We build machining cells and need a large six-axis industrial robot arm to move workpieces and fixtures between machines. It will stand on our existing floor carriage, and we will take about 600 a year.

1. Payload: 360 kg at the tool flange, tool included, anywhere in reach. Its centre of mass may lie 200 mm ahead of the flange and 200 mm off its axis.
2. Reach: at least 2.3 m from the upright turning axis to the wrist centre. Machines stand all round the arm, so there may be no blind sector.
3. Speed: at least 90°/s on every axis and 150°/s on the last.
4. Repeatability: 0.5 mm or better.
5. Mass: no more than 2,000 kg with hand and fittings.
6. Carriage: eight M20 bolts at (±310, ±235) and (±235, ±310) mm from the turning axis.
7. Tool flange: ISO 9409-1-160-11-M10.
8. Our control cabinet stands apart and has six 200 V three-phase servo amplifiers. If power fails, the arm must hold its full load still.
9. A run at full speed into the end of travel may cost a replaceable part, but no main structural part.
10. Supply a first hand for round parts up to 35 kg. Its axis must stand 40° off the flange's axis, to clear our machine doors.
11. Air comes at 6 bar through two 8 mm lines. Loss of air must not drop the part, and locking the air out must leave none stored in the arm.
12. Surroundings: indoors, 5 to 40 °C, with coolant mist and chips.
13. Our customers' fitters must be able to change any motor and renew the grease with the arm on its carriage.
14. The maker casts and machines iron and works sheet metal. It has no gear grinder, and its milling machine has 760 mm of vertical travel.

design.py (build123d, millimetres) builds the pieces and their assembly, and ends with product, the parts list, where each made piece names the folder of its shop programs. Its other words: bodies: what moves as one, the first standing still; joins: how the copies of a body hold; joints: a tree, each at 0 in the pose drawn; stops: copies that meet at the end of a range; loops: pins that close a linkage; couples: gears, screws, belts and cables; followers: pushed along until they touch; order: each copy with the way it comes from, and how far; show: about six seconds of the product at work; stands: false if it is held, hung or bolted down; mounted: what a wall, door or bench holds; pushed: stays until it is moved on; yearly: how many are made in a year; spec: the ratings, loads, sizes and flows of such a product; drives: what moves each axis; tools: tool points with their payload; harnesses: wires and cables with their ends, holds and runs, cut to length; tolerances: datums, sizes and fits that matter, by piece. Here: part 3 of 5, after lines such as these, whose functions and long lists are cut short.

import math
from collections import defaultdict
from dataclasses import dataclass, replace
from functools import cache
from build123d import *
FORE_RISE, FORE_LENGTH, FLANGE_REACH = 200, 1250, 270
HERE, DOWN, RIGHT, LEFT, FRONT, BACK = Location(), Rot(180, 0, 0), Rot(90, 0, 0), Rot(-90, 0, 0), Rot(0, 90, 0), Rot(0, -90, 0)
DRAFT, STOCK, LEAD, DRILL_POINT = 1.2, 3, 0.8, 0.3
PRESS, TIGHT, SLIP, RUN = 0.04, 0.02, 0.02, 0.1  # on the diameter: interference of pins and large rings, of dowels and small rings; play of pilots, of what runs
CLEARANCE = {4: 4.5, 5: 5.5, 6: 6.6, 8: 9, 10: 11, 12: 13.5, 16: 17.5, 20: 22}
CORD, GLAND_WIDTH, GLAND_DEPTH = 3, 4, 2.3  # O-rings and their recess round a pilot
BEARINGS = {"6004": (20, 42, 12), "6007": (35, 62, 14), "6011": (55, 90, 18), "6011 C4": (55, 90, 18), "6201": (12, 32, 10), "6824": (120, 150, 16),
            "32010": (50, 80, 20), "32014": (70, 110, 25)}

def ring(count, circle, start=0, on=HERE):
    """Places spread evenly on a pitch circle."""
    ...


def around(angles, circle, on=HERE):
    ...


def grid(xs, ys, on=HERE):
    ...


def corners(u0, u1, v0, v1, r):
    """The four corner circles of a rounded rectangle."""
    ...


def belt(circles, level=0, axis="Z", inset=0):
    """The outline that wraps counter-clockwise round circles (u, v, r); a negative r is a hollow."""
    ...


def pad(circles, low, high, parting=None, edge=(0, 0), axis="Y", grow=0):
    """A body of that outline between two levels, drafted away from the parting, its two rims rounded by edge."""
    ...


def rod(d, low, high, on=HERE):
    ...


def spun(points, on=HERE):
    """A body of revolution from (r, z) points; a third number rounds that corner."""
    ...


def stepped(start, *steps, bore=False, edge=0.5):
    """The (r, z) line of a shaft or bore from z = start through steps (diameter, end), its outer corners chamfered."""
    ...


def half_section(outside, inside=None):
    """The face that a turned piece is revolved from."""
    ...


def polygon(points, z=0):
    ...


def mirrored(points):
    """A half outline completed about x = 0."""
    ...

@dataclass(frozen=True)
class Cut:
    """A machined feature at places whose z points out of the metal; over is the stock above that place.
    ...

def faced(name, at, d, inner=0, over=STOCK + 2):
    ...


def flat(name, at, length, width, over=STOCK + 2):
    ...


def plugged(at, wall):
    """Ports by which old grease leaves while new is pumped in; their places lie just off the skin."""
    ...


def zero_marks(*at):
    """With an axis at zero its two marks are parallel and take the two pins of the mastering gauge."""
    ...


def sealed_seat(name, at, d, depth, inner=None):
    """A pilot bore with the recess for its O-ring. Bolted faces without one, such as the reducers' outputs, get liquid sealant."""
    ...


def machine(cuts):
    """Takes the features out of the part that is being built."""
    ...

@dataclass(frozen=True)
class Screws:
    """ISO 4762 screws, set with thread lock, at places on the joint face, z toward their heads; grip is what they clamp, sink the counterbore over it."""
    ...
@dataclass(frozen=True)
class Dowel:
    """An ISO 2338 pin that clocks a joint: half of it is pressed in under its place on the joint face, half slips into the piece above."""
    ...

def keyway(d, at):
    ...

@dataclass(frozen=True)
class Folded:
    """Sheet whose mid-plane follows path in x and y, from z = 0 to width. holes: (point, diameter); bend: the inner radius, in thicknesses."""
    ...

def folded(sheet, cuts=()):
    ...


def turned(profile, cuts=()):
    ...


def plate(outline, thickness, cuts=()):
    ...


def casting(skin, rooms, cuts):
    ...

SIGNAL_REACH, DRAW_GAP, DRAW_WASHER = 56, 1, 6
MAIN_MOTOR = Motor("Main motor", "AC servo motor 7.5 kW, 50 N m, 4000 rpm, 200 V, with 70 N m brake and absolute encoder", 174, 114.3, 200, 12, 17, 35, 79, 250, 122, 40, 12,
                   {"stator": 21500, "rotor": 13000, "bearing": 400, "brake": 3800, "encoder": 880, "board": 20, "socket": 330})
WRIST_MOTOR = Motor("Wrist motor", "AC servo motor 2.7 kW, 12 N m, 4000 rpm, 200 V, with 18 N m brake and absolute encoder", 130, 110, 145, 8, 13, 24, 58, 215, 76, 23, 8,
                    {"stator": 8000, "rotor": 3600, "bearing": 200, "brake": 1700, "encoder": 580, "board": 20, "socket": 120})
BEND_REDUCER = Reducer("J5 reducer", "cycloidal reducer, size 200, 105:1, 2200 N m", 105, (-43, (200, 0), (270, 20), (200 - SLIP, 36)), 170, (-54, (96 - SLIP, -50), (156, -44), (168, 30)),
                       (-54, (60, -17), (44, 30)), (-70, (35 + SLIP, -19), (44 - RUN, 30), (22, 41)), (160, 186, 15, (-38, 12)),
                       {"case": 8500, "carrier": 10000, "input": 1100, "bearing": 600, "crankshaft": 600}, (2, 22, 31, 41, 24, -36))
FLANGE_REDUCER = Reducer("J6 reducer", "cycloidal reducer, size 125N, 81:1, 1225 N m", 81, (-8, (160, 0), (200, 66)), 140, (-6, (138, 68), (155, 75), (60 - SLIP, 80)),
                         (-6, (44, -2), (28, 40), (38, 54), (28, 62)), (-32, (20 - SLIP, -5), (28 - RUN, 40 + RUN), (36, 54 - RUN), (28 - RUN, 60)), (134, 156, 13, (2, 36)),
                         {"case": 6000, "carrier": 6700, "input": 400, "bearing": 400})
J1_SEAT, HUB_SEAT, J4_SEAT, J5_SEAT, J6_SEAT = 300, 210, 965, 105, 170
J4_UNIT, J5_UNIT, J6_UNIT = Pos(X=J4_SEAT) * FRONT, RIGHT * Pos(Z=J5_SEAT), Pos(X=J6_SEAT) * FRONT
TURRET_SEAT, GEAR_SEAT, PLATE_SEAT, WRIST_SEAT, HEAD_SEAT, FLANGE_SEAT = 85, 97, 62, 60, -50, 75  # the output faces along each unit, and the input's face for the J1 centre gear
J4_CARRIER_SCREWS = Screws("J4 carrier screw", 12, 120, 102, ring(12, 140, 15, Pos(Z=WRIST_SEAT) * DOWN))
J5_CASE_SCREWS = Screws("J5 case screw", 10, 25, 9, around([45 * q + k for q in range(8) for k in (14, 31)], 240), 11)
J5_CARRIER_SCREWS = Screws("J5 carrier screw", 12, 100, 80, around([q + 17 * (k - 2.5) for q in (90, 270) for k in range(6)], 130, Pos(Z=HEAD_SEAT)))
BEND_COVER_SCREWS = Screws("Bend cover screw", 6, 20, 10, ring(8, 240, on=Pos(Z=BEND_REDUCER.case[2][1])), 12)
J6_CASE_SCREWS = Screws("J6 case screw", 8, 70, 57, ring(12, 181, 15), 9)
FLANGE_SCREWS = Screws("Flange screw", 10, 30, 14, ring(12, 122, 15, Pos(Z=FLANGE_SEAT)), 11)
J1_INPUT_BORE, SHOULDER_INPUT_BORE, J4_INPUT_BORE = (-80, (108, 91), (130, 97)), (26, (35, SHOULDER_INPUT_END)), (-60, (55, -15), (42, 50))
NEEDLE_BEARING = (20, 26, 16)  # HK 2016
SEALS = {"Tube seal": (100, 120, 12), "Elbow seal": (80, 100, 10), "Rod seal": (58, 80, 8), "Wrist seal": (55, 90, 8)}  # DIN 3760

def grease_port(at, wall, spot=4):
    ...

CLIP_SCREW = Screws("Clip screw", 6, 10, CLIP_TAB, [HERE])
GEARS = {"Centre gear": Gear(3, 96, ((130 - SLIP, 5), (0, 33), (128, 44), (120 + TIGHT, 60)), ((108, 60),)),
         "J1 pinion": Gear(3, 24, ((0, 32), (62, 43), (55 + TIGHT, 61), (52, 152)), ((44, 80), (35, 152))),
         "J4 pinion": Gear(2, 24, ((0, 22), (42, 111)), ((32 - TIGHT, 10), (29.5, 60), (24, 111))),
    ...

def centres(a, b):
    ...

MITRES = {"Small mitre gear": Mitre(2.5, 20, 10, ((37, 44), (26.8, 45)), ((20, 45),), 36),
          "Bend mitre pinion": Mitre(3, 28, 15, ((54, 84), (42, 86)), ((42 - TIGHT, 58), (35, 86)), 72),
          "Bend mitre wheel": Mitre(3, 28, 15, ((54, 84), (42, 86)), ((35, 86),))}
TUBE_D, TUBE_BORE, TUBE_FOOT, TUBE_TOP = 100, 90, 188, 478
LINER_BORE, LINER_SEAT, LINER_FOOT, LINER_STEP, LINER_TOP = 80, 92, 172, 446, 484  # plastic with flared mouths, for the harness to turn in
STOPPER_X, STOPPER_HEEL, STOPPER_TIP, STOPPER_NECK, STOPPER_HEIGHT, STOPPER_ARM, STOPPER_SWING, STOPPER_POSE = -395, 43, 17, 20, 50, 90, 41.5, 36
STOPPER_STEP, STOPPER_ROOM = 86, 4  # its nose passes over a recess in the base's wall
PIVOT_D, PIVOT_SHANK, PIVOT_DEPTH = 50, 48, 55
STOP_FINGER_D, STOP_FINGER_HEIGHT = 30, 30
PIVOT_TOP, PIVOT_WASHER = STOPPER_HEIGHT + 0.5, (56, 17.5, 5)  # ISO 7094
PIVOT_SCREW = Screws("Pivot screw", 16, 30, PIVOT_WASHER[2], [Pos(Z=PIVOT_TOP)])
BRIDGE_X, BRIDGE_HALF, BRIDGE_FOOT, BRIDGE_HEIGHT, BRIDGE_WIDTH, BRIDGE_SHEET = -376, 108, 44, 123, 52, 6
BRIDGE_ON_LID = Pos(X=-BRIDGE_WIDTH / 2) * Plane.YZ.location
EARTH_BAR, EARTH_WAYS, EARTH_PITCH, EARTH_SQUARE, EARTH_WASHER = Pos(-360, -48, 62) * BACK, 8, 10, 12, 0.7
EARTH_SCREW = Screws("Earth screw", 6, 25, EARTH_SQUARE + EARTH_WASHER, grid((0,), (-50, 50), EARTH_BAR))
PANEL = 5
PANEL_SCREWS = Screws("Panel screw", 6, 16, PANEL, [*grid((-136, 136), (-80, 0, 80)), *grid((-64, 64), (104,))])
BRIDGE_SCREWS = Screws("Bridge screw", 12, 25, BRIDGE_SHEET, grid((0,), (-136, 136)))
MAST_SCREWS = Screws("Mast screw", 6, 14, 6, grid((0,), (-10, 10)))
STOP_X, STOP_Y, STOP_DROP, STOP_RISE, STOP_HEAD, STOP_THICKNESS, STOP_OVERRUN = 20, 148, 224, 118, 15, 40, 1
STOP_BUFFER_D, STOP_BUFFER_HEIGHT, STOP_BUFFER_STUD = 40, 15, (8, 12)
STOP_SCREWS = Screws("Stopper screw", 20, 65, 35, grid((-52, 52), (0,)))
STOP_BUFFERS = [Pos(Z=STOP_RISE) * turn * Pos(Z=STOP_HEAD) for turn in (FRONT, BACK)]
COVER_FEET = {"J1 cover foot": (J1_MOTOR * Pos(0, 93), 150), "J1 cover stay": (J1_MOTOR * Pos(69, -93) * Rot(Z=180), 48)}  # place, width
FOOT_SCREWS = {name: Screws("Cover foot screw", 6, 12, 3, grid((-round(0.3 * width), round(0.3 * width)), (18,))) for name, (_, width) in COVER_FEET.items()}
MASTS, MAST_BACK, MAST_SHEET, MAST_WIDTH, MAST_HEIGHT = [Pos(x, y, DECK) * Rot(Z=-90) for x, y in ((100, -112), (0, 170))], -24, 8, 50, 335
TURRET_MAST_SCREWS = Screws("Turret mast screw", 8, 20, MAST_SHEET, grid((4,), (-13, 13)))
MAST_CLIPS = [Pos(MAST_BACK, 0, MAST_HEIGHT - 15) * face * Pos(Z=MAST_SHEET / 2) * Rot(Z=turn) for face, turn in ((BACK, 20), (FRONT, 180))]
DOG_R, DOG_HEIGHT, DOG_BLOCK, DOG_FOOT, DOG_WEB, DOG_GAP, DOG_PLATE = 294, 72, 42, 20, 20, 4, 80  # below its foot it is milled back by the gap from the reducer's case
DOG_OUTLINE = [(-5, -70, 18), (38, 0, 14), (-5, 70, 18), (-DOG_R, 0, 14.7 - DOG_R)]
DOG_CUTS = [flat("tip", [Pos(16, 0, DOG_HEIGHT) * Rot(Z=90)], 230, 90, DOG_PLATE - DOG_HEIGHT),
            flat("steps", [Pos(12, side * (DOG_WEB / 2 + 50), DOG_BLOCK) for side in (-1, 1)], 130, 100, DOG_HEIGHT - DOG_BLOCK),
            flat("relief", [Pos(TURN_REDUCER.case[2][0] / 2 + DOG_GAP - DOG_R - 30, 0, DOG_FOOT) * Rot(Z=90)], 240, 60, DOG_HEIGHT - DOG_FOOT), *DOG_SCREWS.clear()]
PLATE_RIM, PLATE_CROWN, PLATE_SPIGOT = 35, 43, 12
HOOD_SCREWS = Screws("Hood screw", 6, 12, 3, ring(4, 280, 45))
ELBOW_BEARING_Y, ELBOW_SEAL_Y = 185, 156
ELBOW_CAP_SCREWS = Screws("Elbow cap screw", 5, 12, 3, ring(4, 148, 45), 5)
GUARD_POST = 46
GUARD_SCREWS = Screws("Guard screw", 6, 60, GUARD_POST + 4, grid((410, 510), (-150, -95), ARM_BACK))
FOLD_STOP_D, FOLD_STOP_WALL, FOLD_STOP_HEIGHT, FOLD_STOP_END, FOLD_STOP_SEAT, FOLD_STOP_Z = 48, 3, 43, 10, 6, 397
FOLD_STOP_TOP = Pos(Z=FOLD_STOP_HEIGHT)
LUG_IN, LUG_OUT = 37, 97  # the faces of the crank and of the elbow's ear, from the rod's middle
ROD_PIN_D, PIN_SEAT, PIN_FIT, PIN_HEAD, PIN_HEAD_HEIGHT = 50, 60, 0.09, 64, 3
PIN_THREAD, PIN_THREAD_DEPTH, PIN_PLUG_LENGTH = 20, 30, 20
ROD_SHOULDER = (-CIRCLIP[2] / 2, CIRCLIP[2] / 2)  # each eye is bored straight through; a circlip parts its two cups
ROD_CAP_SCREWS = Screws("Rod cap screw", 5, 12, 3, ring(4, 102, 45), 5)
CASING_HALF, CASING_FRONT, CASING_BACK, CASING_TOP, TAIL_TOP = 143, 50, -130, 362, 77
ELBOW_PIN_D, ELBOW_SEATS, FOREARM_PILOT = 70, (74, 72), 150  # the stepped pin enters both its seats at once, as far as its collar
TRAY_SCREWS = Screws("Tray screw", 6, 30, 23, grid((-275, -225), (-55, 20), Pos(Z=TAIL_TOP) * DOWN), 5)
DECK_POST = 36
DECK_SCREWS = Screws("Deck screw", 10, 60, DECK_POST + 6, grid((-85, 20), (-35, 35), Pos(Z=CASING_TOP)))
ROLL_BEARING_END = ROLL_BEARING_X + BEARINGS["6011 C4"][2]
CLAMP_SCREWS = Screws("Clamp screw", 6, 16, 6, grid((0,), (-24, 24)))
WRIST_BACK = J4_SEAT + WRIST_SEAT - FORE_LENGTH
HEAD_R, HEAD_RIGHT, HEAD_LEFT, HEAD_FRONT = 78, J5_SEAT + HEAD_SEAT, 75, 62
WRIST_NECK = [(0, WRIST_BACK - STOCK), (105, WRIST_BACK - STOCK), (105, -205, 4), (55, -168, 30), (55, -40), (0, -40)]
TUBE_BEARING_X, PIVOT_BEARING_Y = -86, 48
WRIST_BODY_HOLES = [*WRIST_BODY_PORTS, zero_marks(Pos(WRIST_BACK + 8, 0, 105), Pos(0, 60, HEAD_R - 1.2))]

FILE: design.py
WRIST_BODY_CUTS = [
    faced("roll face", [Pos(X=WRIST_BACK) * BACK], 224), Cut("roll pilot", "seat", [Pos(X=WRIST_BACK) * BACK], 100, 6, 54),
    J4_CARRIER_SCREWS.on(Pos(X=-FORE_LENGTH) * J4_UNIT).tapped(),
    faced("cap face", [Pos(X=HEAD_FRONT) * FRONT], 100, 82, 17), Cut("gear room", "bore", [Pos(X=HEAD_FRONT) * FRONT], 90, 20, 82), Cut("cap seat", "seat", [Pos(X=HEAD_FRONT) * FRONT], 92, 8, 90),
    Cut("tube bearing mouth", "bore", [Pos(X=TUBE_BEARING_X) * FRONT], 68, 0, 54, over=5), Cut("tube bearing seat", "seat", [Pos(X=TUBE_BEARING_X) * FRONT], 62 + 2 * SLIP, 14, 54),
    faced("bend face", [Pos(Y=-HEAD_RIGHT) * RIGHT], 166, 88), Cut("bend pilot", "seat", [Pos(Y=-HEAD_RIGHT) * RIGHT], 96, 30, 88), J5_CARRIER_SCREWS.on(J5_UNIT).tapped(),
    faced("pivot face", [Pos(Y=HEAD_LEFT) * LEFT], 166, 80), Cut("pivot bearing seat", "seat", [Pos(Y=HEAD_LEFT) * LEFT], 90 - TIGHT, HEAD_LEFT - PIVOT_BEARING_Y, 80)]


@cache
def wrist_body_skin():
    with BuildPart() as skin:
        add(spun(WRIST_NECK, FRONT))
        add(pad([(0, 0, HEAD_R)], -HEAD_RIGHT - STOCK, HEAD_LEFT + STOCK, 0))
        add([pad([(-205, z, 8), (-50, z, 8)], 20, HEAD_LEFT - 4, 0, (0, 5)) for z in (-26, 26)])
    return skin.part


@cache
def wrist_body_rooms():
    with BuildPart() as room:
        add(spun([(0, WRIST_BACK - 8), (27, WRIST_BACK - 8), (27, TUBE_BEARING_X - 3), *stepped(TUBE_BEARING_X + 5, (70, -54), (93, 44), (82, 84), edge=0), (0, 84)], FRONT))
        add(spun([(0, -64), *stepped(-64, (88, -10), (80, 84), edge=0), (0, 84)], LEFT * Rot(Z=90)))
    return [room.part]


def make_wrist_body():
    return casting(wrist_body_skin(), wrist_body_rooms(), WRIST_BODY_CUTS + WRIST_BODY_HOLES)


SIDE_CENTRES = centres("Side gear", "Side gear")
LEG_IN, GEAR_FLOOR, LEG_OUT, LEG_R, GEAR_POCKET, GEAR_COVER = 78, 110, 154, 82, 132, 6
RING_IN, RING_R = 62, 138
BRIDGE = [(120, 0, 38), (154, -90, 12), (165, -94, 8.2), (165, 94, 8.2), (154, 90, 12)]
CARTRIDGES = [LEFT, Pos(X=SIDE_CENTRES) * LEFT]
LEG_FACE = Pos(SIDE_CENTRES / 2, LEG_OUT) * LEFT
CARTRIDGE_D = 55
CARTRIDGE_SCREWS = Screws("Cartridge screw", 6, 20, 8, ring(4, 72, 45, Pos(Z=GEAR_FLOOR)))
GASKET_SHEET, GASKET = 1, 0.8  # free and squeezed
TILT_PORTS = plugged([Pos(X=SIDE_CENTRES) * turn * Rot(Y=-53.5) * Pos(18, 0, 39) for turn in (HERE, DOWN)], 24)
# The side gears have a grease room of their own: in behind the first, out in front of the second
SIDE_NIPPLE, SIDE_OUTLET = (Pos(x, (GEAR_FLOOR + LEG_OUT) / 2) * Rot(Y=turn) * Pos(Z=LEG_R - sunk) for x, turn, sunk in ((0, -90, 3.5), (SIDE_CENTRES, 140, -0.5)))
SIDE_PORTS = plugged([SIDE_OUTLET], 18)
TILT_HOLES = [*TILT_PORTS, *SIDE_PORTS, zero_marks(Pos(0, 96, LEG_R + 0.6), Pos(J6_SEAT - 10, 0, 102.1))]
GEAR_COVER_SCREWS = Screws("Gear cover screw", 5, 16, GEAR_COVER + GASKET,
                           [*(p for s in (1, -1) for p in around((-75, -25, 25, 75), 148, Rot(Z=90 - 90 * s) * Pos(X=SIDE_CENTRES / 2))), *grid((0,), (-74, 74))])
TILT_CUTS = [
    faced("bend seat", [J5_UNIT], 290, 160), *sealed_seat("bend pilot", [J5_UNIT], BEND_REDUCER.pilot, J5_SEAT - RING_IN + 2, 160), J5_CASE_SCREWS.on(J5_UNIT).tapped(),
    Cut("carrier relief", "bore", [Pos(Y=2 - RING_IN) * RIGHT], 174, 2, 160),
    flat("cover face", [LEG_FACE], 310, 180), Cut("gear pocket", "slot", [LEG_FACE], GEAR_POCKET, LEG_OUT - GEAR_FLOOR, length=SIDE_CENTRES + GEAR_POCKET),
    Cut("pivot cartridge seat", "seat", [CARTRIDGES[0] * Pos(Z=GEAR_FLOOR)], CARTRIDGE_D, GEAR_FLOOR - LEG_IN + 2),
    Cut("front cartridge seat", "seat", [CARTRIDGES[1] * Pos(Z=GEAR_FLOOR)], CARTRIDGE_D, 50, 46),
    CARTRIDGE_SCREWS.on(*CARTRIDGES).tapped(), GEAR_COVER_SCREWS.on(LEG_FACE).tapped(), *grease_port(SIDE_NIPPLE, 15),
    Cut("flange reducer seat", "bore", [J6_UNIT], 204, 0, 58, over=40), *sealed_seat("flange reducer pilot", [J6_UNIT], FLANGE_REDUCER.pilot, 9, 58), J6_CASE_SCREWS.on(J6_UNIT).tapped()]


@cache
def tilt_skin():
    with BuildPart() as skin:
        add(pad(BRIDGE, -102, 102, 0, (5, 5)))
        add(pad([(0, 0, RING_R), (150, -84, 12), (150, 84, 12)], 5 - J5_SEAT, -RING_IN, 0, (4, 4)))
        add(pad([(0, 0, RING_R - 3)], -J5_SEAT - STOCK, -80, 0))
        add(pad([(0, 0, LEG_R + 1), (SIDE_CENTRES, 0, LEG_R + 1)], LEG_IN, LEG_OUT + STOCK, 0, (6, 0)))
    return skin.part


@cache
def tilt_rooms():
    with BuildPart() as room:
        add(spun([(0, -34), *stepped(-34, (60, 64), (46, 120), edge=0), (0, 120)], CARTRIDGES[1] * Rot(Z=90)))
        add(rod(58, SIDE_CENTRES + 2, J6_SEAT + 10, FRONT))
        add(pad([(0, 0, GEAR_POCKET / 2 - STOCK), (SIDE_CENTRES, 0, GEAR_POCKET / 2 - STOCK)], GEAR_FLOOR + STOCK, LEG_OUT + 8))
    return [room.part, rod(160, RING_IN - 8, J5_SEAT + 8, RIGHT)]


def make_tilting_housing():
    return casting(tilt_skin(), tilt_rooms(), TILT_CUTS + TILT_HOLES)


# ---------------------------------------------------------------- turned pieces: outside line, inside line, drilled features
def sleeve(outside, bore, low, high, edge=0.5):
    return stepped(low, (outside, high), edge=edge), stepped(low, (bore, high), bore=True, edge=edge)


def cap(d, spigot):
    return stepped(-7, (spigot - RUN, 0), (d, 8), edge=LEAD), [(spigot / 2 - 5, -7), (spigot / 2 - 5, 4), (0, 4)]


ELBOW_PIN_END = ELBOW_BEARING_Y + BEARINGS["32014"][2]
ROD_PIN_END, ROD_CONE = ROD_SHOULDER[1] + BEARINGS["32010"][2], ROD_SHOULDER[0] - BEARINGS["32010"][2]
# The cones slide on their pins. A pin ends short of its cone, so that the end plate clamps cones and spacer solid. The elbow's spacer is
# fitted to length at assembly, and the shims between the rod's cones are picked, for 0.05 of preload.
PRELOAD_GAP = 0.5
ELBOW_END_SCREWS = Screws("Elbow end screw", 8, 25, 8 + PRELOAD_GAP, ring(4, 44, on=Pos(Z=-PRELOAD_GAP)))
ELBOW_PIN_STEPS = ((ELBOW_PIN_D - SLIP, 2 - CASING_HALF), (ELBOW_SEATS[1] + PRESS, 86), (ELBOW_SEATS[0] + PRESS, CASING_HALF), (SEALS["Elbow seal"][0], ELBOW_BEARING_Y),
                   (ELBOW_PIN_D - SLIP, ELBOW_PIN_END - PRELOAD_GAP))
ROD_PIN_STEPS = ((PIN_SEAT + PIN_FIT, 1 - LUG_IN), (SEALS["Rod seal"][0], ROD_CONE), (ROD_PIN_D - SLIP, ROD_PIN_END - PRELOAD_GAP))
ROD_PIN_ENDS = [Pos(Z=-LUG_OUT) * DOWN, Pos(Z=ROD_PIN_END - PRELOAD_GAP)]
ROD_END_SCREWS = Screws("Rod end screw", 6, 20, 8 + PRELOAD_GAP, ring(6, 36, on=Pos(Z=-PRELOAD_GAP)))
SHIM = 1
CARTRIDGE_START, CARTRIDGE_END = MITRES["Small mitre gear"].hub[-1][1] + SHIM, GEAR_FLOOR + CARTRIDGE_SCREWS.grip
MITRE_KEY, MITRE_TOE, SIDE_KEY = 33, 18, CARTRIDGE_END + 22
TOOL_FACE = FLANGE_REACH - J6_SEAT
TOOL_CIRCLE, TOOL_PILOT, TOOL_PIN = 160, 100, 10  # ISO 9409-1-160-11-M10
FLANGE_MARK = zero_marks(Pos(-100, 0, FLANGE_SEAT + 12) * BACK)
BEND_COVER_PORTS = plugged([Pos(Z=61)], 15)
TURNED = {
    "Cable tube": ((stepped(TUBE_FOOT, (TUBE_D + 2 * PRESS, TUBE_TOP), edge=1.5), stepped(TUBE_FOOT, (TUBE_BORE, LINER_STEP), (LINER_SEAT, TUBE_TOP), bore=True, edge=0.4)), []),
    "Tube liner": ((stepped(LINER_FOOT, (TUBE_BORE - 0.5, LINER_STEP), (LINER_SEAT + 2 * PRESS, LINER_TOP), edge=0.3),
                    stepped(LINER_FOOT, (LINER_BORE, LINER_TOP), bore=True, edge=3)), []),
    "Elbow pin": ((stepped(PRELOAD_GAP - ELBOW_PIN_END, *ELBOW_PIN_STEPS), None),
                  [ELBOW_END_SCREWS.on(Pos(Z=ELBOW_PIN_END), DOWN * Pos(Z=ELBOW_PIN_END)).tapped()]),
    "Elbow spacer": (sleeve(80, ELBOW_PIN_D + RUN, CASING_HALF, ELBOW_BEARING_Y), []),
    "Elbow end plate": ((stepped(0, (86, 8)), None), ELBOW_END_SCREWS.clear()),
    "Elbow cap": (cap(165, 110), ELBOW_CAP_SCREWS.clear()),
    "Rod pin": ((stepped(-LUG_OUT, (PIN_HEAD, PIN_HEAD_HEIGHT - LUG_OUT), *ROD_PIN_STEPS), None),
                [ROD_END_SCREWS.on(Pos(Z=ROD_PIN_END)).tapped(), Cut("ram threads", "tap", ROD_PIN_ENDS, PIN_THREAD, PIN_THREAD_DEPTH)]),
    "Rod end plate": ((stepped(0, (64, 8)), None), ROD_END_SCREWS.clear()),
    "Rod cap": (cap(120, 80), ROD_CAP_SCREWS.clear()),
    **{f"{m.name} washer": (sleeve(round(1.2 * m.shaft), CLEARANCE[m.draw_bolt], 0, DRAW_WASHER), []) for m in (MAIN_MOTOR, WRIST_MOTOR)},
    "Bearing cartridge": ((stepped(CARTRIDGE_START, (CARTRIDGE_D - SLIP, GEAR_FLOOR), (86, CARTRIDGE_END)),
                           stepped(CARTRIDGE_START, (42 - TIGHT, CARTRIDGE_START + 12), (37, CARTRIDGE_END - 12), (42 - TIGHT, CARTRIDGE_END), bore=True)), CARTRIDGE_SCREWS.clear()),
    "Side shaft": ((stepped(MITRE_TOE, (20, CARTRIDGE_END + GEARS["Side gear"].length)), None), [keyway(20, [Pos(Z=MITRE_KEY), Pos(Z=SIDE_KEY)])]),
    "Bend cover": (([(130.5, 20), (131, 20.5), (131, 37), (128, 42), (113, 42), (110, 58), (108, 60)], [*stepped(20, (200 + 2 * GLAND_WIDTH, 20 + GLAND_DEPTH), (200, 38), (176, 50), bore=True)[:-2], (88, 50), (0, 50)]),
                   [*BEND_COVER_SCREWS.clear(), *BEND_COVER_PORTS]),
    "Tool flange": ((stepped(FLANGE_SEAT, (200, TOOL_FACE), edge=1), stepped(FLANGE_SEAT, (60, TOOL_FACE - 8), (TOOL_PILOT, TOOL_FACE), bore=True)),
                    [*FLANGE_SCREWS.clear(), Cut("tool threads", "tap", ring(12, TOOL_CIRCLE, on=Pos(Z=TOOL_FACE))[1:], 10, 29),
                     Cut("pin hole", "ream", [Pos(TOOL_CIRCLE / 2, 0, TOOL_FACE)], TOOL_PIN, 12), FLANGE_MARK]),
    "Stopper pivot": ((stepped(-PIVOT_DEPTH, (PIVOT_SHANK + PRESS, 0), (PIVOT_D - RUN, PIVOT_TOP)), None), [PIVOT_SCREW.tapped()]),
    "Fold stop": ((stepped(-FOLD_STOP_SEAT, (FOLD_STOP_D + 2 * PRESS, FOLD_STOP_HEIGHT)),
                   [*stepped(-FOLD_STOP_SEAT, (FOLD_STOP_D - 2 * FOLD_STOP_WALL, FOLD_STOP_HEIGHT - FOLD_STOP_END), edge=0), (0, FOLD_STOP_HEIGHT - FOLD_STOP_END)]),
                  [Cut("buffer thread", "tap", [FOLD_STOP_TOP], STOP_BUFFER_STUD[0], FOLD_STOP_END + 5)]),
    "Guard post": (sleeve(14, CLEARANCE[6], 0, GUARD_POST), []),
    "Deck post": (sleeve(25, CLEARANCE[10], 0, DECK_POST), [])}


def make_turned(name):
    return turned(*TURNED[name])


# ---------------------------------------------------------------- the three nested shafts of the forearm
GEAR_X = {"J4": -32, "J5": -68, "J6": -104}
# Seat diameter, bore, start, end, length of the ground seats at the start and at the end, places of the two keys.
SHAFTS = {"J4": (55, 42, GEAR_X["J4"] + 15, J4_SEAT + J4_INPUT_BORE[1][1] - 3, ROLL_BEARING_END - GEAR_X["J4"] - 15, 80, (GEAR_X["J4"] + 42, J4_SEAT - 38)),
          "J5": (35, 23, GEAR_X["J5"] + 13, FORE_LENGTH - 59, 39, 43, (GEAR_X["J5"] + 25, FORE_LENGTH - 72)),
          "J6": (20, 0, GEAR_X["J6"], FORE_LENGTH - MITRE_TOE, 0, 0, (GEAR_X["J6"] + 22, FORE_LENGTH - MITRE_KEY))}
TIGHT_SEATS = {"J4": (TIGHT, -SLIP), "J5": (-SLIP, TIGHT)}  # each tube is located by the bearing at one end, and slides at the other
NEEDLE_DEPTH, NEEDLE_DRILL = 150, 25  # two needle bearings in the middle tube keep the inner shaft from whirling


def shaft_cuts(joint):
    return [keyway(SHAFTS[joint][0], [Pos(Z=z) for z in SHAFTS[joint][6]])]


def shaft_profile(joint):
    d, bore, start, end, rear, front, _ = SHAFTS[joint]
    if not bore:
        return (stepped(start, (d, end), edge=0.4),)
    first, last = (d + fit for fit in TIGHT_SEATS[joint])
    outside = [*stepped(start, (first, end), edge=0.4)[:2], *stepped(start, (first, start + rear), (d + 1, end - front), (last, end), edge=0)[1:-1], *stepped(start, (last, end), edge=0.4)[2:]]
    if joint == "J4":
        return outside, stepped(start, (bore, end), edge=0)
    seat = [*stepped(0, (NEEDLE_BEARING[1] - TIGHT, NEEDLE_DEPTH), edge=0), (NEEDLE_DRILL / 2, NEEDLE_DEPTH), (bore / 2, NEEDLE_DEPTH + DRILL_POINT * (NEEDLE_DRILL - bore))]
    return outside, [*((r, start + z) for r, z in seat), *((r, end - z) for r, z in seat[::-1])]


def make_shaft(joint):
    return turned(shaft_profile(joint), shaft_cuts(joint))


def make_sleeve(outside, bore, length, edge=0.5):
    return turned(sleeve(outside, bore, 0, length, edge))


def make_pin(d, length):
    return turned((stepped(0, (d, length), edge=1),))


def make_buffer(d, height, stud):
    return turned((stepped(-stud[1], (stud[0], 0), (d, height), edge=1),))


# ---------------------------------------------------------------- sheet pieces
def rounded(circles):
    return Face(belt(circles))


def pierced(outline, *holes):
    """A blank with holes: (places, diameter), or the outline of a window."""
    wires = [wire for hole in holes for wire in ([hole] if isinstance(hole, Wire) else [belt([(p.position.X, p.position.Y, hole[1] / 2)]) for p in hole[0]])]
    return Face(outline.outer_wire(), wires)


def passing(screws):
    return screws.at, CLEARANCE[screws.d]


def punched(screws, thickness):
    return tuple((tuple((head * Pos(Z=-thickness / 2)).position), CLEARANCE[screws.d]) for head in screws.heads())


def clinch_holes(places, frame, thickness):
    return tuple((tuple((frame.inverse() * place * Pos(Z=-thickness / 2)).position), CLINCH_HOLE) for place in places)


def socket_window(name):
    return corners(-17.5, 17.5, -SOCKETS[name][0] / 2, SOCKETS[name][0] / 2, 3)


def hood_foot_outline():
    with BuildSketch() as foot:
        add(polygon(HOOD_END))
        for place in HOOD_SCREWS.at:
            SlotCenterPoint(place.position * 0.9, place.position, 24)
        RectangleRounded(MAIN_MOTOR.square + 2, MAIN_MOTOR.square + 2, 22, mode=Mode.SUBTRACT)
        Rectangle(HOOD_GATE, MAIN_MOTOR.square, align=(Align.CENTER, Align.MAX), mode=Mode.SUBTRACT)
        with Locations(*HOOD_SCREWS.at):
            Circle(CLEARANCE[HOOD_SCREWS.d] / 2, mode=Mode.SUBTRACT)
    return foot.face()


COVER = 2
HOOD_END = mirrored([(70, -100), (112, -52), (112, 52), (70, 100)])
HOOD_Z, HOOD_LENGTH, HOOD_GATE = PLATE_CROWN + HOOD_SCREWS.grip, 296, 120
J1_COVER_PLAN, J1_COVER_Z, J1_COVER_HEIGHT = [(-104, 0), (-104, 44), (-78, 93), (100, 93), (100, 48), (195, 48), (195, 0)], 58, 276
WRIST_COVER_SIDE = [(217, 82), (217, 278), (100, 397)]
WRIST_COVER_ARCH, WRIST_COVER_END = mirrored(WRIST_COVER_SIDE), mirrored([(150, 112), *WRIST_COVER_SIDE])
WRIST_COVER_BACK, WRIST_COVER_LENGTH = -415, 287
ACROSS = Plane.YZ.location  # x to the left, y up, z forward
WRIST_COVER = Pos(X=WRIST_COVER_BACK) * ACROSS
REAR_FACE = WRIST_COVER * Rot(Y=180)  # x to the right, y up
COVER_SCREWS = Screws("Cover screw", 6, 8, COVER, grid((-100, -80, 80, 100), (126,)))
HAND_PANEL_SCREWS = Screws("Hand panel screw", 6, 12, PANEL, grid((15, 100), (98,)))
TRAY_HALF = 145
TRAY = Pos(Y=TRAY_HALF) * RIGHT
GUARD, GUARD_WIDTH = Pos(Y=-42) * RIGHT, 123  # it ends short of the crank's web
GUARD_PATH = [(-135, 380), (-135, 565), (-108, 690)]
GUARD_SKIRT = [(-137, 380), (-94, 380), *(p for low, high in ((397, 521), (547, 675)) for p in ((-94, low), (-102, low), (-102, high), (-94, high))), (-94, 690), (-110, 690), (-137, 565)]
TRAY_CHEEK, SPARE_SOCKET = corners(WRIST_COVER_BACK, -352, 38, TAIL_TOP + 6, 3), Pos(-385, 57, 3)
SPARE_SOCKET_SCREWS = Screws("Socket screw", 4, 8, 4, grid((-20, 20), (0,)))
J1_COVER_THREAD = Pos(-96.2, 58.7, 215) * Rot(Z=152.05) * Pos(X=COVER / 2) * FRONT  # for a clip of the user's, shut by a screw
STOP_OUTLINE = [(side * x, z, r) for side in (1, -1) for x, z, r in [(67, 1, 4), (67, 33, 4), (36, 43, -6), (STOP_HEAD + 30, 96, -30), (STOP_HEAD - 4, 132, 4)][::side]]
STOPPER_ON_SEAT = Pos(Y=STOP_THICKNESS / 2) * RIGHT
MAST_ON_PAD = Pos(Y=MAST_WIDTH / 2) * RIGHT
DECK_Z, DECK_PLATE = CASING_TOP + DECK_POST, 6
DECK_OUTLINE = [(-152, -50, 10), (-135, -80, -10), (-105, -100, 10), (205, -100, 10), (205, 40, 10), (175, 90, -20), (140, 255, 10), (-105, 255, 10), (-135, 80, -10), (-152, 50, 10)]
TONGUE_SCREWS = Screws("Tongue screw", 6, 12, DECK_PLATE, grid((-148,), (-35, 35)))
JUNCTION_BOX, AIR_TANK, VALVE_BLOCK, REGULATOR = Pos(-79, 20, 0), Pos(10, 195, 0), Pos(70, -62, 0), Pos(165, -55, 0)
EQUIPMENT_FEET = {"Junction box": grid((-26, 26), (-92, 92)), "Air tank": grid((-90, 90), (-55, 55)), "Valve block": grid((-22, 22), (-38, 38)), "Regulator": grid((0,), (-42, 42))}
EQUIPMENT = {"Junction box": JUNCTION_BOX, "Air tank": AIR_TANK, "Valve block": VALVE_BLOCK, "Regulator": REGULATOR}
EQUIPMENT_SCREWS = Screws("Equipment screw", 6, 10, 4, [EQUIPMENT[name] * foot for name, feet in EQUIPMENT_FEET.items() for foot in feet])
APRON = Pos(X=-25) * ACROSS
APRON_SCREWS = Screws("Apron screw", 6, 10, 4, grid((-5, 120), (78,), Pos(Z=DECK_Z) * DOWN))
APRON_CLIP, COVER_CLIP = Pos(85, -116, 338) * RIGHT * Rot(Z=-30), Pos(-150, -218, 100) * RIGHT * Rot(Z=-65)
CLINCH_NUTS, CLINCH_HOLE = [*TONGUE_SCREWS.on(Pos(Z=DECK_Z)).at, COVER_CLIP], 8.75
APRON_RELIEFS = Cut("reliefs under the valve block's screws", "drill", [APRON.inverse() * VALVE_BLOCK * foot * Pos(Z=DECK_Z) for foot in EQUIPMENT_FEET["Valve block"][::2]], CLEARANCE[6], 5)
STAY_Y = LEG_OUT + GASKET + GEAR_COVER
STAY_FACE = Pos(Y=STAY_Y) * LEFT
STAY_ROOT, STAY_TIP = around((-50, 0, 50), 148, Pos(X=SIDE_CENTRES)), grid((295, 340), (-15, 15))  # the root's threads lie in the cover's rim, outside the grease
STAY_SCREWS = Screws("Stay screw", 6, 12, 6, STAY_ROOT + STAY_TIP)
STAY_OUTLINE = [(167, -57, 9), (347, -18, 8), (347, 18, 8), (167, 57, 9)]
STAY_RELIEFS = around((-25, 25), 148, Pos(X=SIDE_CENTRES))  # over two heads of the cover's screws
STAY_CLAMP = Pos(240, 0, STAY_SCREWS.grip) * Rot(Z=-55)
STAY_CLAMP_SCREWS = replace(STAY_SCREWS, at=CLAMP_SCREWS.at).on(STAY_CLAMP)
SOCKETS = {"Panel socket": (72, 83), "Base socket": (118, 130)}  # heavy-duty bulkhead housings 10 B and 24 B: length, and pitch of the screws
SOCKET_SCREWS = {name: Screws("Socket screw", 4, 8, 4, grid((-16, 16), (-pitch / 2, pitch / 2))) for name, (_, pitch) in SOCKETS.items()}
BASE_SOCKETS, HAND_SOCKET = [Pos(25, -10), Pos(88, -10)], Pos(55, 52) * Rot(Z=90)
TIE_HOLES = (75, 105, 135)
BATTERY_BOX = Pos(-68, 22)
BATTERY_SCREWS = Screws("Battery box screw", 4, 8, 4, grid((-45, 45), (-45, 45)))

# The two unions in the panel's wing take the user's own hoses past the base.
BASE_UNIONS, HAND_UNIONS, UNION_D = [Pos(-45, -62), Pos(-85, -62), Pos(205, 95), Pos(255, 95)], [Pos(20, 12), Pos(50, 12)], 12

BRIDGE_PATH = mirrored([(BRIDGE_HALF + BRIDGE_FOOT, BRIDGE_SHEET / 2), (BRIDGE_HALF, BRIDGE_SHEET / 2), (BRIDGE_HALF, BRIDGE_HEIGHT - BRIDGE_SHEET / 2)])
BRIDGE_HOLES = tuple(((y, BRIDGE_HEIGHT - BRIDGE_SHEET / 2, x), d) for y, x, d in ((-17, 41, 8), (17, 41, 8), (74, 26, 12), (0, 0, 48)))  # the last is a notch over the pivot's screw

FOLDED = {
    "Stopper bridge": (Folded(BRIDGE_SHEET, BRIDGE_WIDTH, BRIDGE_PATH, (*BRIDGE_HOLES, *punched(BRIDGE_SCREWS.seen_from(BRIDGE_ON_LID), BRIDGE_SHEET))), []),
    "Motor hood": (Folded(COVER, HOOD_LENGTH, mirrored([(80, -88), (111, -52), (111, 52), (70, 99)])), []),
    "J1 cover wall": (Folded(COVER, J1_COVER_HEIGHT, J1_COVER_PLAN, clinch_holes([J1_COVER_THREAD], HERE, COVER)), []),
    **{name: (Folded(3, width, [(2.5, 68), (2.5, 1.5), (28, 1.5)], punched(FOOT_SCREWS[name].seen_from(Pos(X=-width / 2) * ACROSS), 3)), []) for name, (_, width) in COVER_FEET.items()},
    "Wrist motor cover": (Folded(COVER, WRIST_COVER_LENGTH, WRIST_COVER_ARCH, clinch_holes(CLINCH_NUTS, WRIST_COVER, COVER)), []),
    "Cover tray": (Folded(6, 2 * TRAY_HALF, [(-195, TAIL_TOP + 3), (WRIST_COVER_BACK + 3, TAIL_TOP + 3), (WRIST_COVER_BACK + 3, 140)]),
                   [screws.seen_from(TRAY).tapped(6) for screws in (COVER_SCREWS.on(REAR_FACE), HAND_PANEL_SCREWS.on(REAR_FACE), TRAY_SCREWS)]),
    "Cable guard": (Folded(4, GUARD_WIDTH, GUARD_PATH, punched(GUARD_SCREWS.seen_from(GUARD), 4)), []),
    "Harness mast": (Folded(6, 40, [(14, 3), (-18, 3), (-18, 150)], tuple(((-18, z, 20), 10) for z in TIE_HOLES)), MAST_SCREWS.seen_from(Pos(Y=20) * RIGHT).clear()),
    "Turret mast": (Folded(MAST_SHEET, MAST_WIDTH, [(22, MAST_SHEET / 2), (MAST_BACK, MAST_SHEET / 2), (MAST_BACK, MAST_HEIGHT)], bend=1.5),
                    [*TURRET_MAST_SCREWS.seen_from(MAST_ON_PAD).clear(), CLIP_SCREW.on(MAST_CLIPS[0]).seen_from(MAST_ON_PAD).tapped(MAST_SHEET)]),
    "Deck apron": (Folded(4, 160, [(-62, DECK_Z - 2), (-114, DECK_Z - 2), (-114, 308)], (*punched(APRON_SCREWS.seen_from(APRON), 4), *clinch_holes([APRON_CLIP], APRON, 4))), [APRON_RELIEFS])}


def make_folded(name):
    return folded(*FOLDED[name])


GEAR_COVER_OUTLINE = [(-SIDE_CENTRES / 2, 0, LEG_R), (SIDE_CENTRES / 2, 0, LEG_R)]
PANEL_OUTLINE = [(-145, -100, 10), (280, -100, 10), (265, 140, 25), (175, 155, 10), (150, 118, -10), (-145, 118, 10)]
# Blank, thickness, drilled features.
PLATES = {
    "Hood foot": (hood_foot_outline(), HOOD_SCREWS.grip, []),
    "Hood end": (polygon(HOOD_END), COVER, []),
    "Guard skirt": (polygon(GUARD_SKIRT), 3, []),
    "J1 cover lid": (Face(Wire.make_polygon(J1_COVER_PLAN[1:-1] + [(x, -y) for x, y in J1_COVER_PLAN[-2:0:-1]]).offset_2d(COVER / 2)), COVER, []),
    "Wrist cover back": (pierced(Face(Wire.make_polygon(WRIST_COVER_END).offset_2d(COVER / 2)), passing(COVER_SCREWS)), COVER, []),
    "Hand panel": (pierced(rounded(corners(0, 115, -6, 108, 6)), passing(HAND_PANEL_SCREWS), belt(socket_window("Panel socket")).moved(HAND_SOCKET), (HAND_UNIONS, UNION_D + 0.5)), PANEL,
                   [SOCKET_SCREWS["Panel socket"].on(HAND_SOCKET * Pos(Z=PANEL)).tapped(PANEL)]),
    "Connector panel": (pierced(rounded(PANEL_OUTLINE), passing(PANEL_SCREWS), *(belt(socket_window("Base socket")).moved(at) for at in BASE_SOCKETS),
                                belt(corners(-39, 39, -39, 39, 10)).moved(BATTERY_BOX), (BASE_UNIONS, UNION_D + 0.5)), PANEL,
                        [SOCKET_SCREWS["Base socket"].on(*(at * Pos(Z=PANEL) for at in BASE_SOCKETS)).tapped(PANEL), BATTERY_SCREWS.on(BATTERY_BOX * Pos(Z=PANEL)).tapped(PANEL)]),
    "Swing stopper": (rounded([(0, 0, STOPPER_HEEL), (STOPPER_ARM, 0, STOPPER_TIP)]), STOPPER_HEIGHT + STOP_FINGER_HEIGHT,
                      [flat("step", [Pos(STOPPER_STEP + 35, 0, STOPPER_NECK) * DOWN * Rot(Z=90)], 130, 70, STOPPER_NECK), Cut("pivot bore", "fit", [DOWN], PIVOT_D, STOPPER_HEIGHT + 1),
                       Cut("finger", "spigot", [Pos(STOPPER_ARM, 0, STOPPER_HEIGHT + STOP_FINGER_HEIGHT)], 2 * (STOPPER_ARM + STOPPER_HEEL + 2), STOP_FINGER_HEIGHT, STOP_FINGER_D)]),
    "Tray cheek": (rounded(TRAY_CHEEK), 3, [SPARE_SOCKET_SCREWS.on(SPARE_SOCKET).tapped(3)]),
    "J1 stop dog": (rounded(DOG_OUTLINE), DOG_PLATE, DOG_CUTS),
    "Gear cover": (pierced(rounded(GEAR_COVER_OUTLINE), passing(GEAR_COVER_SCREWS)), GEAR_COVER,
                   [replace(STAY_SCREWS, at=STAY_ROOT).on(Pos(-SIDE_CENTRES / 2, 0, GEAR_COVER)).tapped(GEAR_COVER)]),
    "Gear cover gasket": (pierced(rounded(GEAR_COVER_OUTLINE), passing(GEAR_COVER_SCREWS), belt(GEAR_COVER_OUTLINE, inset=LEG_R - GEAR_POCKET / 2)), GASKET_SHEET, []),
    "Union stay": (pierced(rounded(STAY_OUTLINE), passing(STAY_SCREWS), (STAY_RELIEFS, 11)), STAY_SCREWS.grip, [STAY_CLAMP_SCREWS.tapped(STAY_SCREWS.grip)]),
    "Equipment deck": (pierced(rounded(DECK_OUTLINE), passing(DECK_SCREWS), passing(TONGUE_SCREWS)), DECK_PLATE,
                       [EQUIPMENT_SCREWS.on(Pos(Z=DECK_PLATE)).tapped(DECK_PLATE), APRON_SCREWS.on(Pos(Z=-DECK_Z)).tapped(DECK_PLATE)])}


def make_plate(name):
    return plate(*PLATES[name])


STOP_CUTS = [replace(cut, at=[STOPPER_ON_SEAT.inverse() * place for place in cut.at]) for cut in (
    flat("sole", [DOWN], 200, 56), Cut("screw holes", "drill", [place * DOWN for place in STOP_SCREWS.at], CLEARANCE[STOP_SCREWS.d], STOP_SCREWS.grip + 3),
    Cut("spot faces", "sink", STOP_SCREWS.heads(), 32, over=5))]
STOP_THREAD = Cut("buffer thread", "tap", [STOPPER_ON_SEAT.inverse() * STOP_BUFFERS[0]], STOP_BUFFER_STUD[0], 2 * STOP_HEAD + 3)
PLATES["Shoulder stopper"] = (rounded(STOP_OUTLINE), STOP_THICKNESS, [*STOP_CUTS, STOP_THREAD])


# ---------------------------------------------------------------- sockets and air equipment (bought)
def make_socket(name):
    length, pitch = SOCKETS[name]
    with BuildPart() as housing:
        add(block(43, pitch + 10, 0, SOCKET_SCREWS[name].grip, 4))
        add(block(42, length, 1, 29, 5))
        add(pad(socket_window(name), -8, 1, axis="Z", grow=-0.5))
        add(block(34, length - 8, 14, 29), mode=Mode.SUBTRACT)
        machine(SOCKET_SCREWS[name].clear())
    return housing.part


def make_spare_socket():
    with BuildPart() as housing:
        add([block(50, 28, 0, SPARE_SOCKET_SCREWS.grip), block(27, 27, 1, 24), block(30, 30, 24, 32)])
        machine(SPARE_SOCKET_SCREWS.clear())
    return housing.part


PLUG_EXIT = Pos(0, -60, 62) * RIGHT


def make_hand_plug():
    with BuildPart() as hood:
        add([pad(corners(-17, 17, -32, 32, 3), 17, 30, axis="Z", grow=-RUN), pad(corners(-21, 21, -36, 36, 5), 29, 82, edge=(0, 4), axis="Z"), rod(24, -26, 0, PLUG_EXIT)])
    return hood.part


def make_battery_box():
    with BuildPart() as box:
        add(pad(corners(-51, 51, -51, 51, 6), 0, BATTERY_SCREWS.grip, axis="Z"))
        add(pad(corners(-38, 38, -38, 38, 10), -62, 14, edge=(3, 3), axis="Z"))
        machine(BATTERY_SCREWS.clear())
    return box.part


def earth_way(number):
    """The mouth of a way in the earth bar, z along its wire."""
    return Pos(EARTH_SQUARE / 2, (number - (EARTH_WAYS + 1) / 2) * EARTH_PITCH, EARTH_SQUARE / 2) * FRONT


def make_earth_bar():
    with BuildPart() as bar:
        add(block(EARTH_SQUARE, (EARTH_WAYS + 3.5) * EARTH_PITCH, 0, EARTH_SQUARE, 1))
        for way in map(earth_way, range(1, EARTH_WAYS + 1)):
            add(rod(7, 0, 4, Pos(0, way.position.Y, EARTH_SQUARE)))  # its clamping screw
            add(rod(7, -EARTH_SQUARE, 0, way), mode=Mode.SUBTRACT)
        machine(EARTH_SCREW.seen_from(EARTH_BAR).clear())
    return bar.part


UNION_REACH, UNION_THREAD = 22, 14


def make_air_union():
    with BuildPart() as union:
        revolve(half_section(stepped(-UNION_REACH, (9, -UNION_THREAD), (UNION_D, 1), (15, UNION_REACH))))
        with BuildSketch():
            RegularPolygon(9.5, 6, major_radius=False)
        extrude(amount=7)
        Hole(3)
    return union.part


def make_union_nut():
    with BuildPart() as nut:
        with BuildSketch():
            RegularPolygon(9, 6, major_radius=False)
        extrude(amount=6)
        Hole(UNION_D / 2)
    return nut.part


def make_warning_plate():
    return plate(rounded(corners(-20, 20, -14, 14, 3)), 1)


def make_clinch_nut():
    return turned((stepped(-0.9, (CLINCH_HOLE, 0), (11.05, 4.08), edge=0), stepped(-0.9, (6, 4.08), edge=0)))


def feet(name):
    return replace(EQUIPMENT_SCREWS, at=EQUIPMENT_FEET[name])


def equipment(name, *bodies, cuts=()):
    with BuildPart() as unit:
        add(list(bodies))
        machine([*feet(name).clear(), *cuts])
    return unit.part


def block(length, width, low, high, r=3):
    return pad(corners(-length / 2, length / 2, -width / 2, width / 2, r), low, high, axis="Z")


def make_junction_box():
    return equipment("Junction box", block(82, 160, 12, 108, 6), block(85, 163, 108, 124, 7), *(block(76, 32, 0, 4).moved(Pos(Y=y)) for y in (-85, 85)),
                     *(block(76, 9, 0, 13).moved(Pos(Y=y)) for y in (-75, 75)))


TANK_Z, TANK_R, TANK_HALF, TANK_BOSS, CHECK_VALVE_LENGTH, AIR_STUD = 135, 76, 205, 4, 34, (12, 8)
TANK_FITTINGS = {"Check valve": Pos(TANK_HALF, 0, TANK_Z) * FRONT, "Tank gauge": Pos(-TANK_HALF - TANK_BOSS, 0, TANK_Z) * BACK, "Drain cock": Pos(Z=TANK_Z - TANK_R - TANK_BOSS) * DOWN}
TANK_PORTS = Cut("ports", "tap", list(TANK_FITTINGS.values()), AIR_STUD[0], 12)
DUMP_PORT, DUMP_VALVE_LENGTH = Cut("far end of the gallery", "tap", [Pos(0, -30, 26) * RIGHT], AIR_STUD[0], 12), 46


def make_air_tank():
    vessel = spun([(0, -TANK_HALF), (TANK_R, -TANK_HALF, 62), (TANK_R, TANK_HALF, 62), (0, TANK_HALF)], Pos(Z=TANK_Z) * FRONT)
    bosses = [rod(22, -8, 0, TANK_FITTINGS[name]) for name in ("Tank gauge", "Drain cock")]
    return equipment("Air tank", vessel, *bosses, *(body.moved(Pos(X=x)) for x in (-90, 90) for body in (block(36, 132, 0, 4), block(8, 80, 0, 85))), cuts=[TANK_PORTS])


def make_air_fitting(*steps, through=False):
    with BuildPart() as fitting:
        revolve(half_section(stepped(-AIR_STUD[1], (AIR_STUD[0], 1), *steps)))
        with BuildSketch():
            RegularPolygon(8.5, 6, major_radius=False)
        extrude(amount=10)
        add(rod(6, -AIR_STUD[1], steps[-1][1] if through else 10), mode=Mode.SUBTRACT)
    return fitting.part


def make_valve_block():
    return equipment("Valve block", block(66, 92, 0, 4), block(64, 60, 0, 38), *(block(18, 56, 36, 78).moved(Pos(X=x)) for x in (-21, 0, 21)),
                     *(rod(13, 70, 92, Pos(x, y)) for x in (-21, 0, 21) for y in (-14, 14)), cuts=[DUMP_PORT])


def make_regulator():
    return equipment("Regulator", block(40, 100, 0, 4), block(56, 56, 0, 62, 6), rod(40, 60, 112), rod(42, 0, 46, Pos(Z=38) * FRONT))


CONDUIT_D, CLAMP_RISE = 28, 26
# The hand's conduit hangs in a loop that is 100 longer than a turn round the wrist needs. It leaves the forearm through a trumpet, which keeps its bend open.
TRUMPET_RISE, TRUMPET_R, TRUMPET_FLARE, TRUMPET_WALL = 44, 60, 60, 4


def make_conduit_clamp(rise=CLAMP_RISE, flare=0):
    eye = Pos(Z=rise) * FRONT
    with BuildPart() as clamp:
        add([block(26, 64, 0, CLAMP_SCREWS.grip), block(20, 24, 0, rise), rod(CONDUIT_D + 2 * TRUMPET_WALL, -12, 12, eye)])
        add(rod(CONDUIT_D, -13, 13, eye), mode=Mode.SUBTRACT)
        if flare:
            wall = Edge.make_line((CONDUIT_D / 2, 0, 12), (CONDUIT_D / 2 + TRUMPET_WALL, 0, 12))
            section = Face.revolve(wall, flare, Axis((CONDUIT_D / 2 + TRUMPET_R, 0, 12), (0, 1, 0)))
            add(Solid.revolve(section, 360, Axis.Z).moved(eye))
        machine(CLAMP_SCREWS.clear())
    return clamp.part


# ---------------------------------------------------------------- hand: rotary union, angled neck, three-jaw gripper
# The 360 kg are the flange's rating. This hand is for parts to 35 kg, but holds them by friction alone, with no reserve for a hard stop; its springs keep the grip when the air fails.
UNION_TOP, UNION_OUTSIDE, UNION_CORE = 106, 290, 190
PORT_BLOCK = Rot(Z=150) * Pos(UNION_OUTSIDE / 2 + 22, 0, 56) * FRONT
UNION_SCREWS = Screws("Union screw", 10, 110, 95, ring(12, TOOL_CIRCLE)[1:], 11)
NECK_FLANGE, NECK_D, NECK_WALL, NECK_LENGTH, NECK_MITRE = 12, 150, 5, 120, 20
NECK_PILOT, NECK_STOCK, SPRING_HOUSING = 120, 3, 24
NECK_SCREWS = Screws("Neck screw", 10, 25, NECK_FLANGE, around(range(60, 301, 48), 208))
NECK_DOWEL = Dowel(10, 20, Pos(X=104))
NECK = Pos(Z=UNION_TOP + NECK_FLANGE) * Rot(Y=NECK_MITRE)
GRIPPER = NECK * Pos(Z=NECK_LENGTH) * Rot(Y=NECK_MITRE) * Pos(Z=NECK_FLANGE)
GRIPPER_HEIGHT, JAW_AT, JAW_STROKE, JAW_WIDTH = 100, 78, 25, 40
JAWS = ring(3, 2 * JAW_AT, 100, Pos(Z=GRIPPER_HEIGHT + 4))
GRIPPER_SCREWS = Screws("Gripper screw", 10, 100, 89, [*ring(3, 186, 64), *ring(3, 186, 16)], GRIPPER_HEIGHT - 89)
GRIPPER_PAD = Rot(Z=-85) * Pos(113, 0, 74) * FRONT
GRIPPER_DOWEL = Dowel(10, 20, *around([160], 186))
NECK_FACE = Pos(Z=NECK_FLANGE)
NECK_FACING = [faced("joint face", [NECK_FACE], 246, NECK_PILOT - 6, NECK_STOCK), Cut("pilot", "seat", [NECK_FACE], NECK_PILOT, NECK_FLANGE + 0.5, NECK_PILOT - 6)]
DRIVER_SLOTS = [belt([(-2, y, 10), (18, y, 10)]) for y in (-90, 90)]  # over the two screws that lie under the gripper's flange
PLATES["Neck flange"] = (pierced(rounded([(0, 0, 120)]), ([HERE], NECK_PILOT - 6)), NECK_FLANGE + NECK_STOCK,
                         [*NECK_FACING, Cut("screw holes", "drill", NECK_SCREWS.on(NECK_FACE).at, CLEARANCE[10], NECK_FLANGE + 1), NECK_DOWEL.loose(NECK_FACE * DOWN)])
PLATES["Gripper flange"] = (pierced(rounded([(0, 0, 120)]), ([HERE], NECK_PILOT - 6), *DRIVER_SLOTS), NECK_FLANGE + NECK_STOCK,
                            [*NECK_FACING, GRIPPER_SCREWS.on(NECK_FACE).tapped(NECK_FLANGE), GRIPPER_DOWEL.tight(NECK_FACE)])
FINGER_SCREWS = Screws("Finger screw", 10, 35, 20, grid((-22, 6), (0,)))
FINGER = [(-32, 4, 4), (70, 4, 4), (70, 70, 4), (52, 116, 4), (28, 116, 4), (28, 88, 4), (30, 74, -6), (30, 26, -6), (-32, 16, 4)]
FINGER_WIDTH = 25
FINGER_IN_JAW = Pos(Y=FINGER_WIDTH / 2) * RIGHT
PLATES["Gripper finger"] = (rounded(FINGER), FINGER_WIDTH, FINGER_SCREWS.seen_from(FINGER_IN_JAW).clear())
UNION_STAY_THREADS = replace(STAY_SCREWS, at=STAY_TIP).on(STAY_FACE).seen_from(Pos(X=FLANGE_REACH) * FRONT).tapped()
UNION_NECK_THREADS = NECK_SCREWS.on(Pos(Z=UNION_TOP)).tapped()


def make_union_rotor():
    profile = stepped(-6, (TOOL_PILOT - RUN, 0), (200, 4 - RUN), (UNION_CORE, 90 + RUN), (230, UNION_TOP), (NECK_PILOT - RUN, UNION_TOP + 6)), stepped(-6, (60, UNION_TOP + 6), bore=True)
    return turned(profile, [*UNION_SCREWS.clear(), UNION_NECK_THREADS, NECK_DOWEL.tight(Pos(Z=UNION_TOP)), Cut("pin hole", "ream", [Pos(X=TOOL_CIRCLE / 2) * DOWN], TOOL_PIN + 2 * RUN, 12)])


def make_union_stator():
    with BuildPart() as stator:
        revolve(half_section(stepped(4, (UNION_OUTSIDE - 16, 30), (UNION_OUTSIDE, 90), edge=3), stepped(4, (UNION_CORE + RUN, 90), bore=True)))
        add([pad(corners(-55, 55, 110, STAY_Y, 5), 10, 86, axis="Z"), block(44, 84, -32, 0).moved(PORT_BLOCK)])
        add([rod(d, -4, height, place * FRONT) for d, height, angles in ((26, 10, [-133]), (14, 6, [-90, -50])) for place in around(angles, UNION_OUTSIDE, Pos(Z=48))])  # vent and plugs
        add([rod(8.5, -4, 4, place * FRONT) for place in around(range(-200, 50, 30), UNION_OUTSIDE - 16, Pos(Z=17))])  # the screws of its skirt
        machine([UNION_STAY_THREADS])
    return stator.part


def make_neck_tube():
    with BuildPart() as tube:
        revolve(half_section(*sleeve(NECK_D, NECK_D - 2 * NECK_WALL, -NECK_D / 2, NECK_LENGTH + NECK_D / 2)))
        split(bisect_by=Plane(Rot(Y=-NECK_MITRE)))
        split(bisect_by=Plane(Pos(Z=NECK_LENGTH) * Rot(Y=NECK_MITRE)), keep=Keep.BOTTOM)
    return tube.part


def jaw_section(play):
    half = JAW_WIDTH / 2 + play
    return Face(Wire.make_polygon([(0, y, z) for y, z in mirrored([(half + 8, -36 - play), (half + 8, -22 + play), (half, -22 + play), (half, 0)])]))


def make_gripper_body():
    with BuildPart() as body:
        revolve(half_section(stepped(-SPRING_HOUSING, (NECK_PILOT - RUN, 0), (230, 24), (216, GRIPPER_HEIGHT), edge=2)))
        for jaw in JAWS:
            extrude(jaw_section(RUN / 2).moved(jaw * Pos(X=-32 - JAW_STROKE)), 100, dir=Plane(jaw).x_dir, mode=Mode.SUBTRACT)
        add(block(40, 40, -6, 0).moved(GRIPPER_PAD))
        machine([*GRIPPER_SCREWS.clear(), GRIPPER_DOWEL.loose(), Cut("purge port", "drill", [GRIPPER_PAD], 14, 6)])
    return body.part


def make_gripper_jaw():
    with BuildPart() as jaw:
        extrude(jaw_section(0), 32, both=True)
        machine([FINGER_SCREWS.tapped()])
    return jaw.part


# ---------------------------------------------------------------- where each copy stands, in the order of assembly
PLACES, BODIES, SCREW_SIZES = defaultdict(list), defaultdict(list), {}


def put(name, body, *places, way=HERE, travel=60):
    """Enters copies of a piece on a body, and gives the step that brings them in along the z of way."""
    copies = [f"{name}-{len(PLACES[name]) + k + 1}" for k in range(len(places))]
    PLACES[name] += places
    BODIES[body] += copies
    return {"put": copies, "from": z_of(places[0] * way), "travel": travel}


def z_of(place):
    return [round(v, 6) for v in Plane(place).z_dir]


def spot(frame, x=0, y=0, z=0):
    return [round(v, 3) for v in (frame * Pos(x, y, z)).position]


def together(first, *others):
    return {**first, "put": [copy for step in (first, *others) for copy in step["put"]]}


def sidled(step, travel, away):
    """The step with a move before it, from along the z of away."""
    return {"put": step["put"], "path": [[round(v * travel, 3) for v in step["from"]], [round(v * 250, 3) for v in z_of(away)]]}


def bolt_beside(screws, body, frame, away, travel=28):
    """Screws with something behind their heads: each half comes in from its own side, along the z of away, then runs home."""
    return [sidled(bolt(replace(screws, at=[place for place in screws.at if (side.inverse() * frame * place).position.Z > 0]), body, frame), travel, side) for side in (away, away * DOWN)]


def bolt(screws, body, frame=HERE):
    SCREW_SIZES[screws.name] = screws
    return put(screws.name, body, *screws.on(frame).heads(), travel=screws.length + screws.sink + 2)


def built_aside(name, way, travel, *steps):
    return [{"group": name, "steps": [{"put": steps[0]["put"]}, *steps[1:]]}, {"put": [f"@{name}"], "from": z_of(way), "travel": travel}]
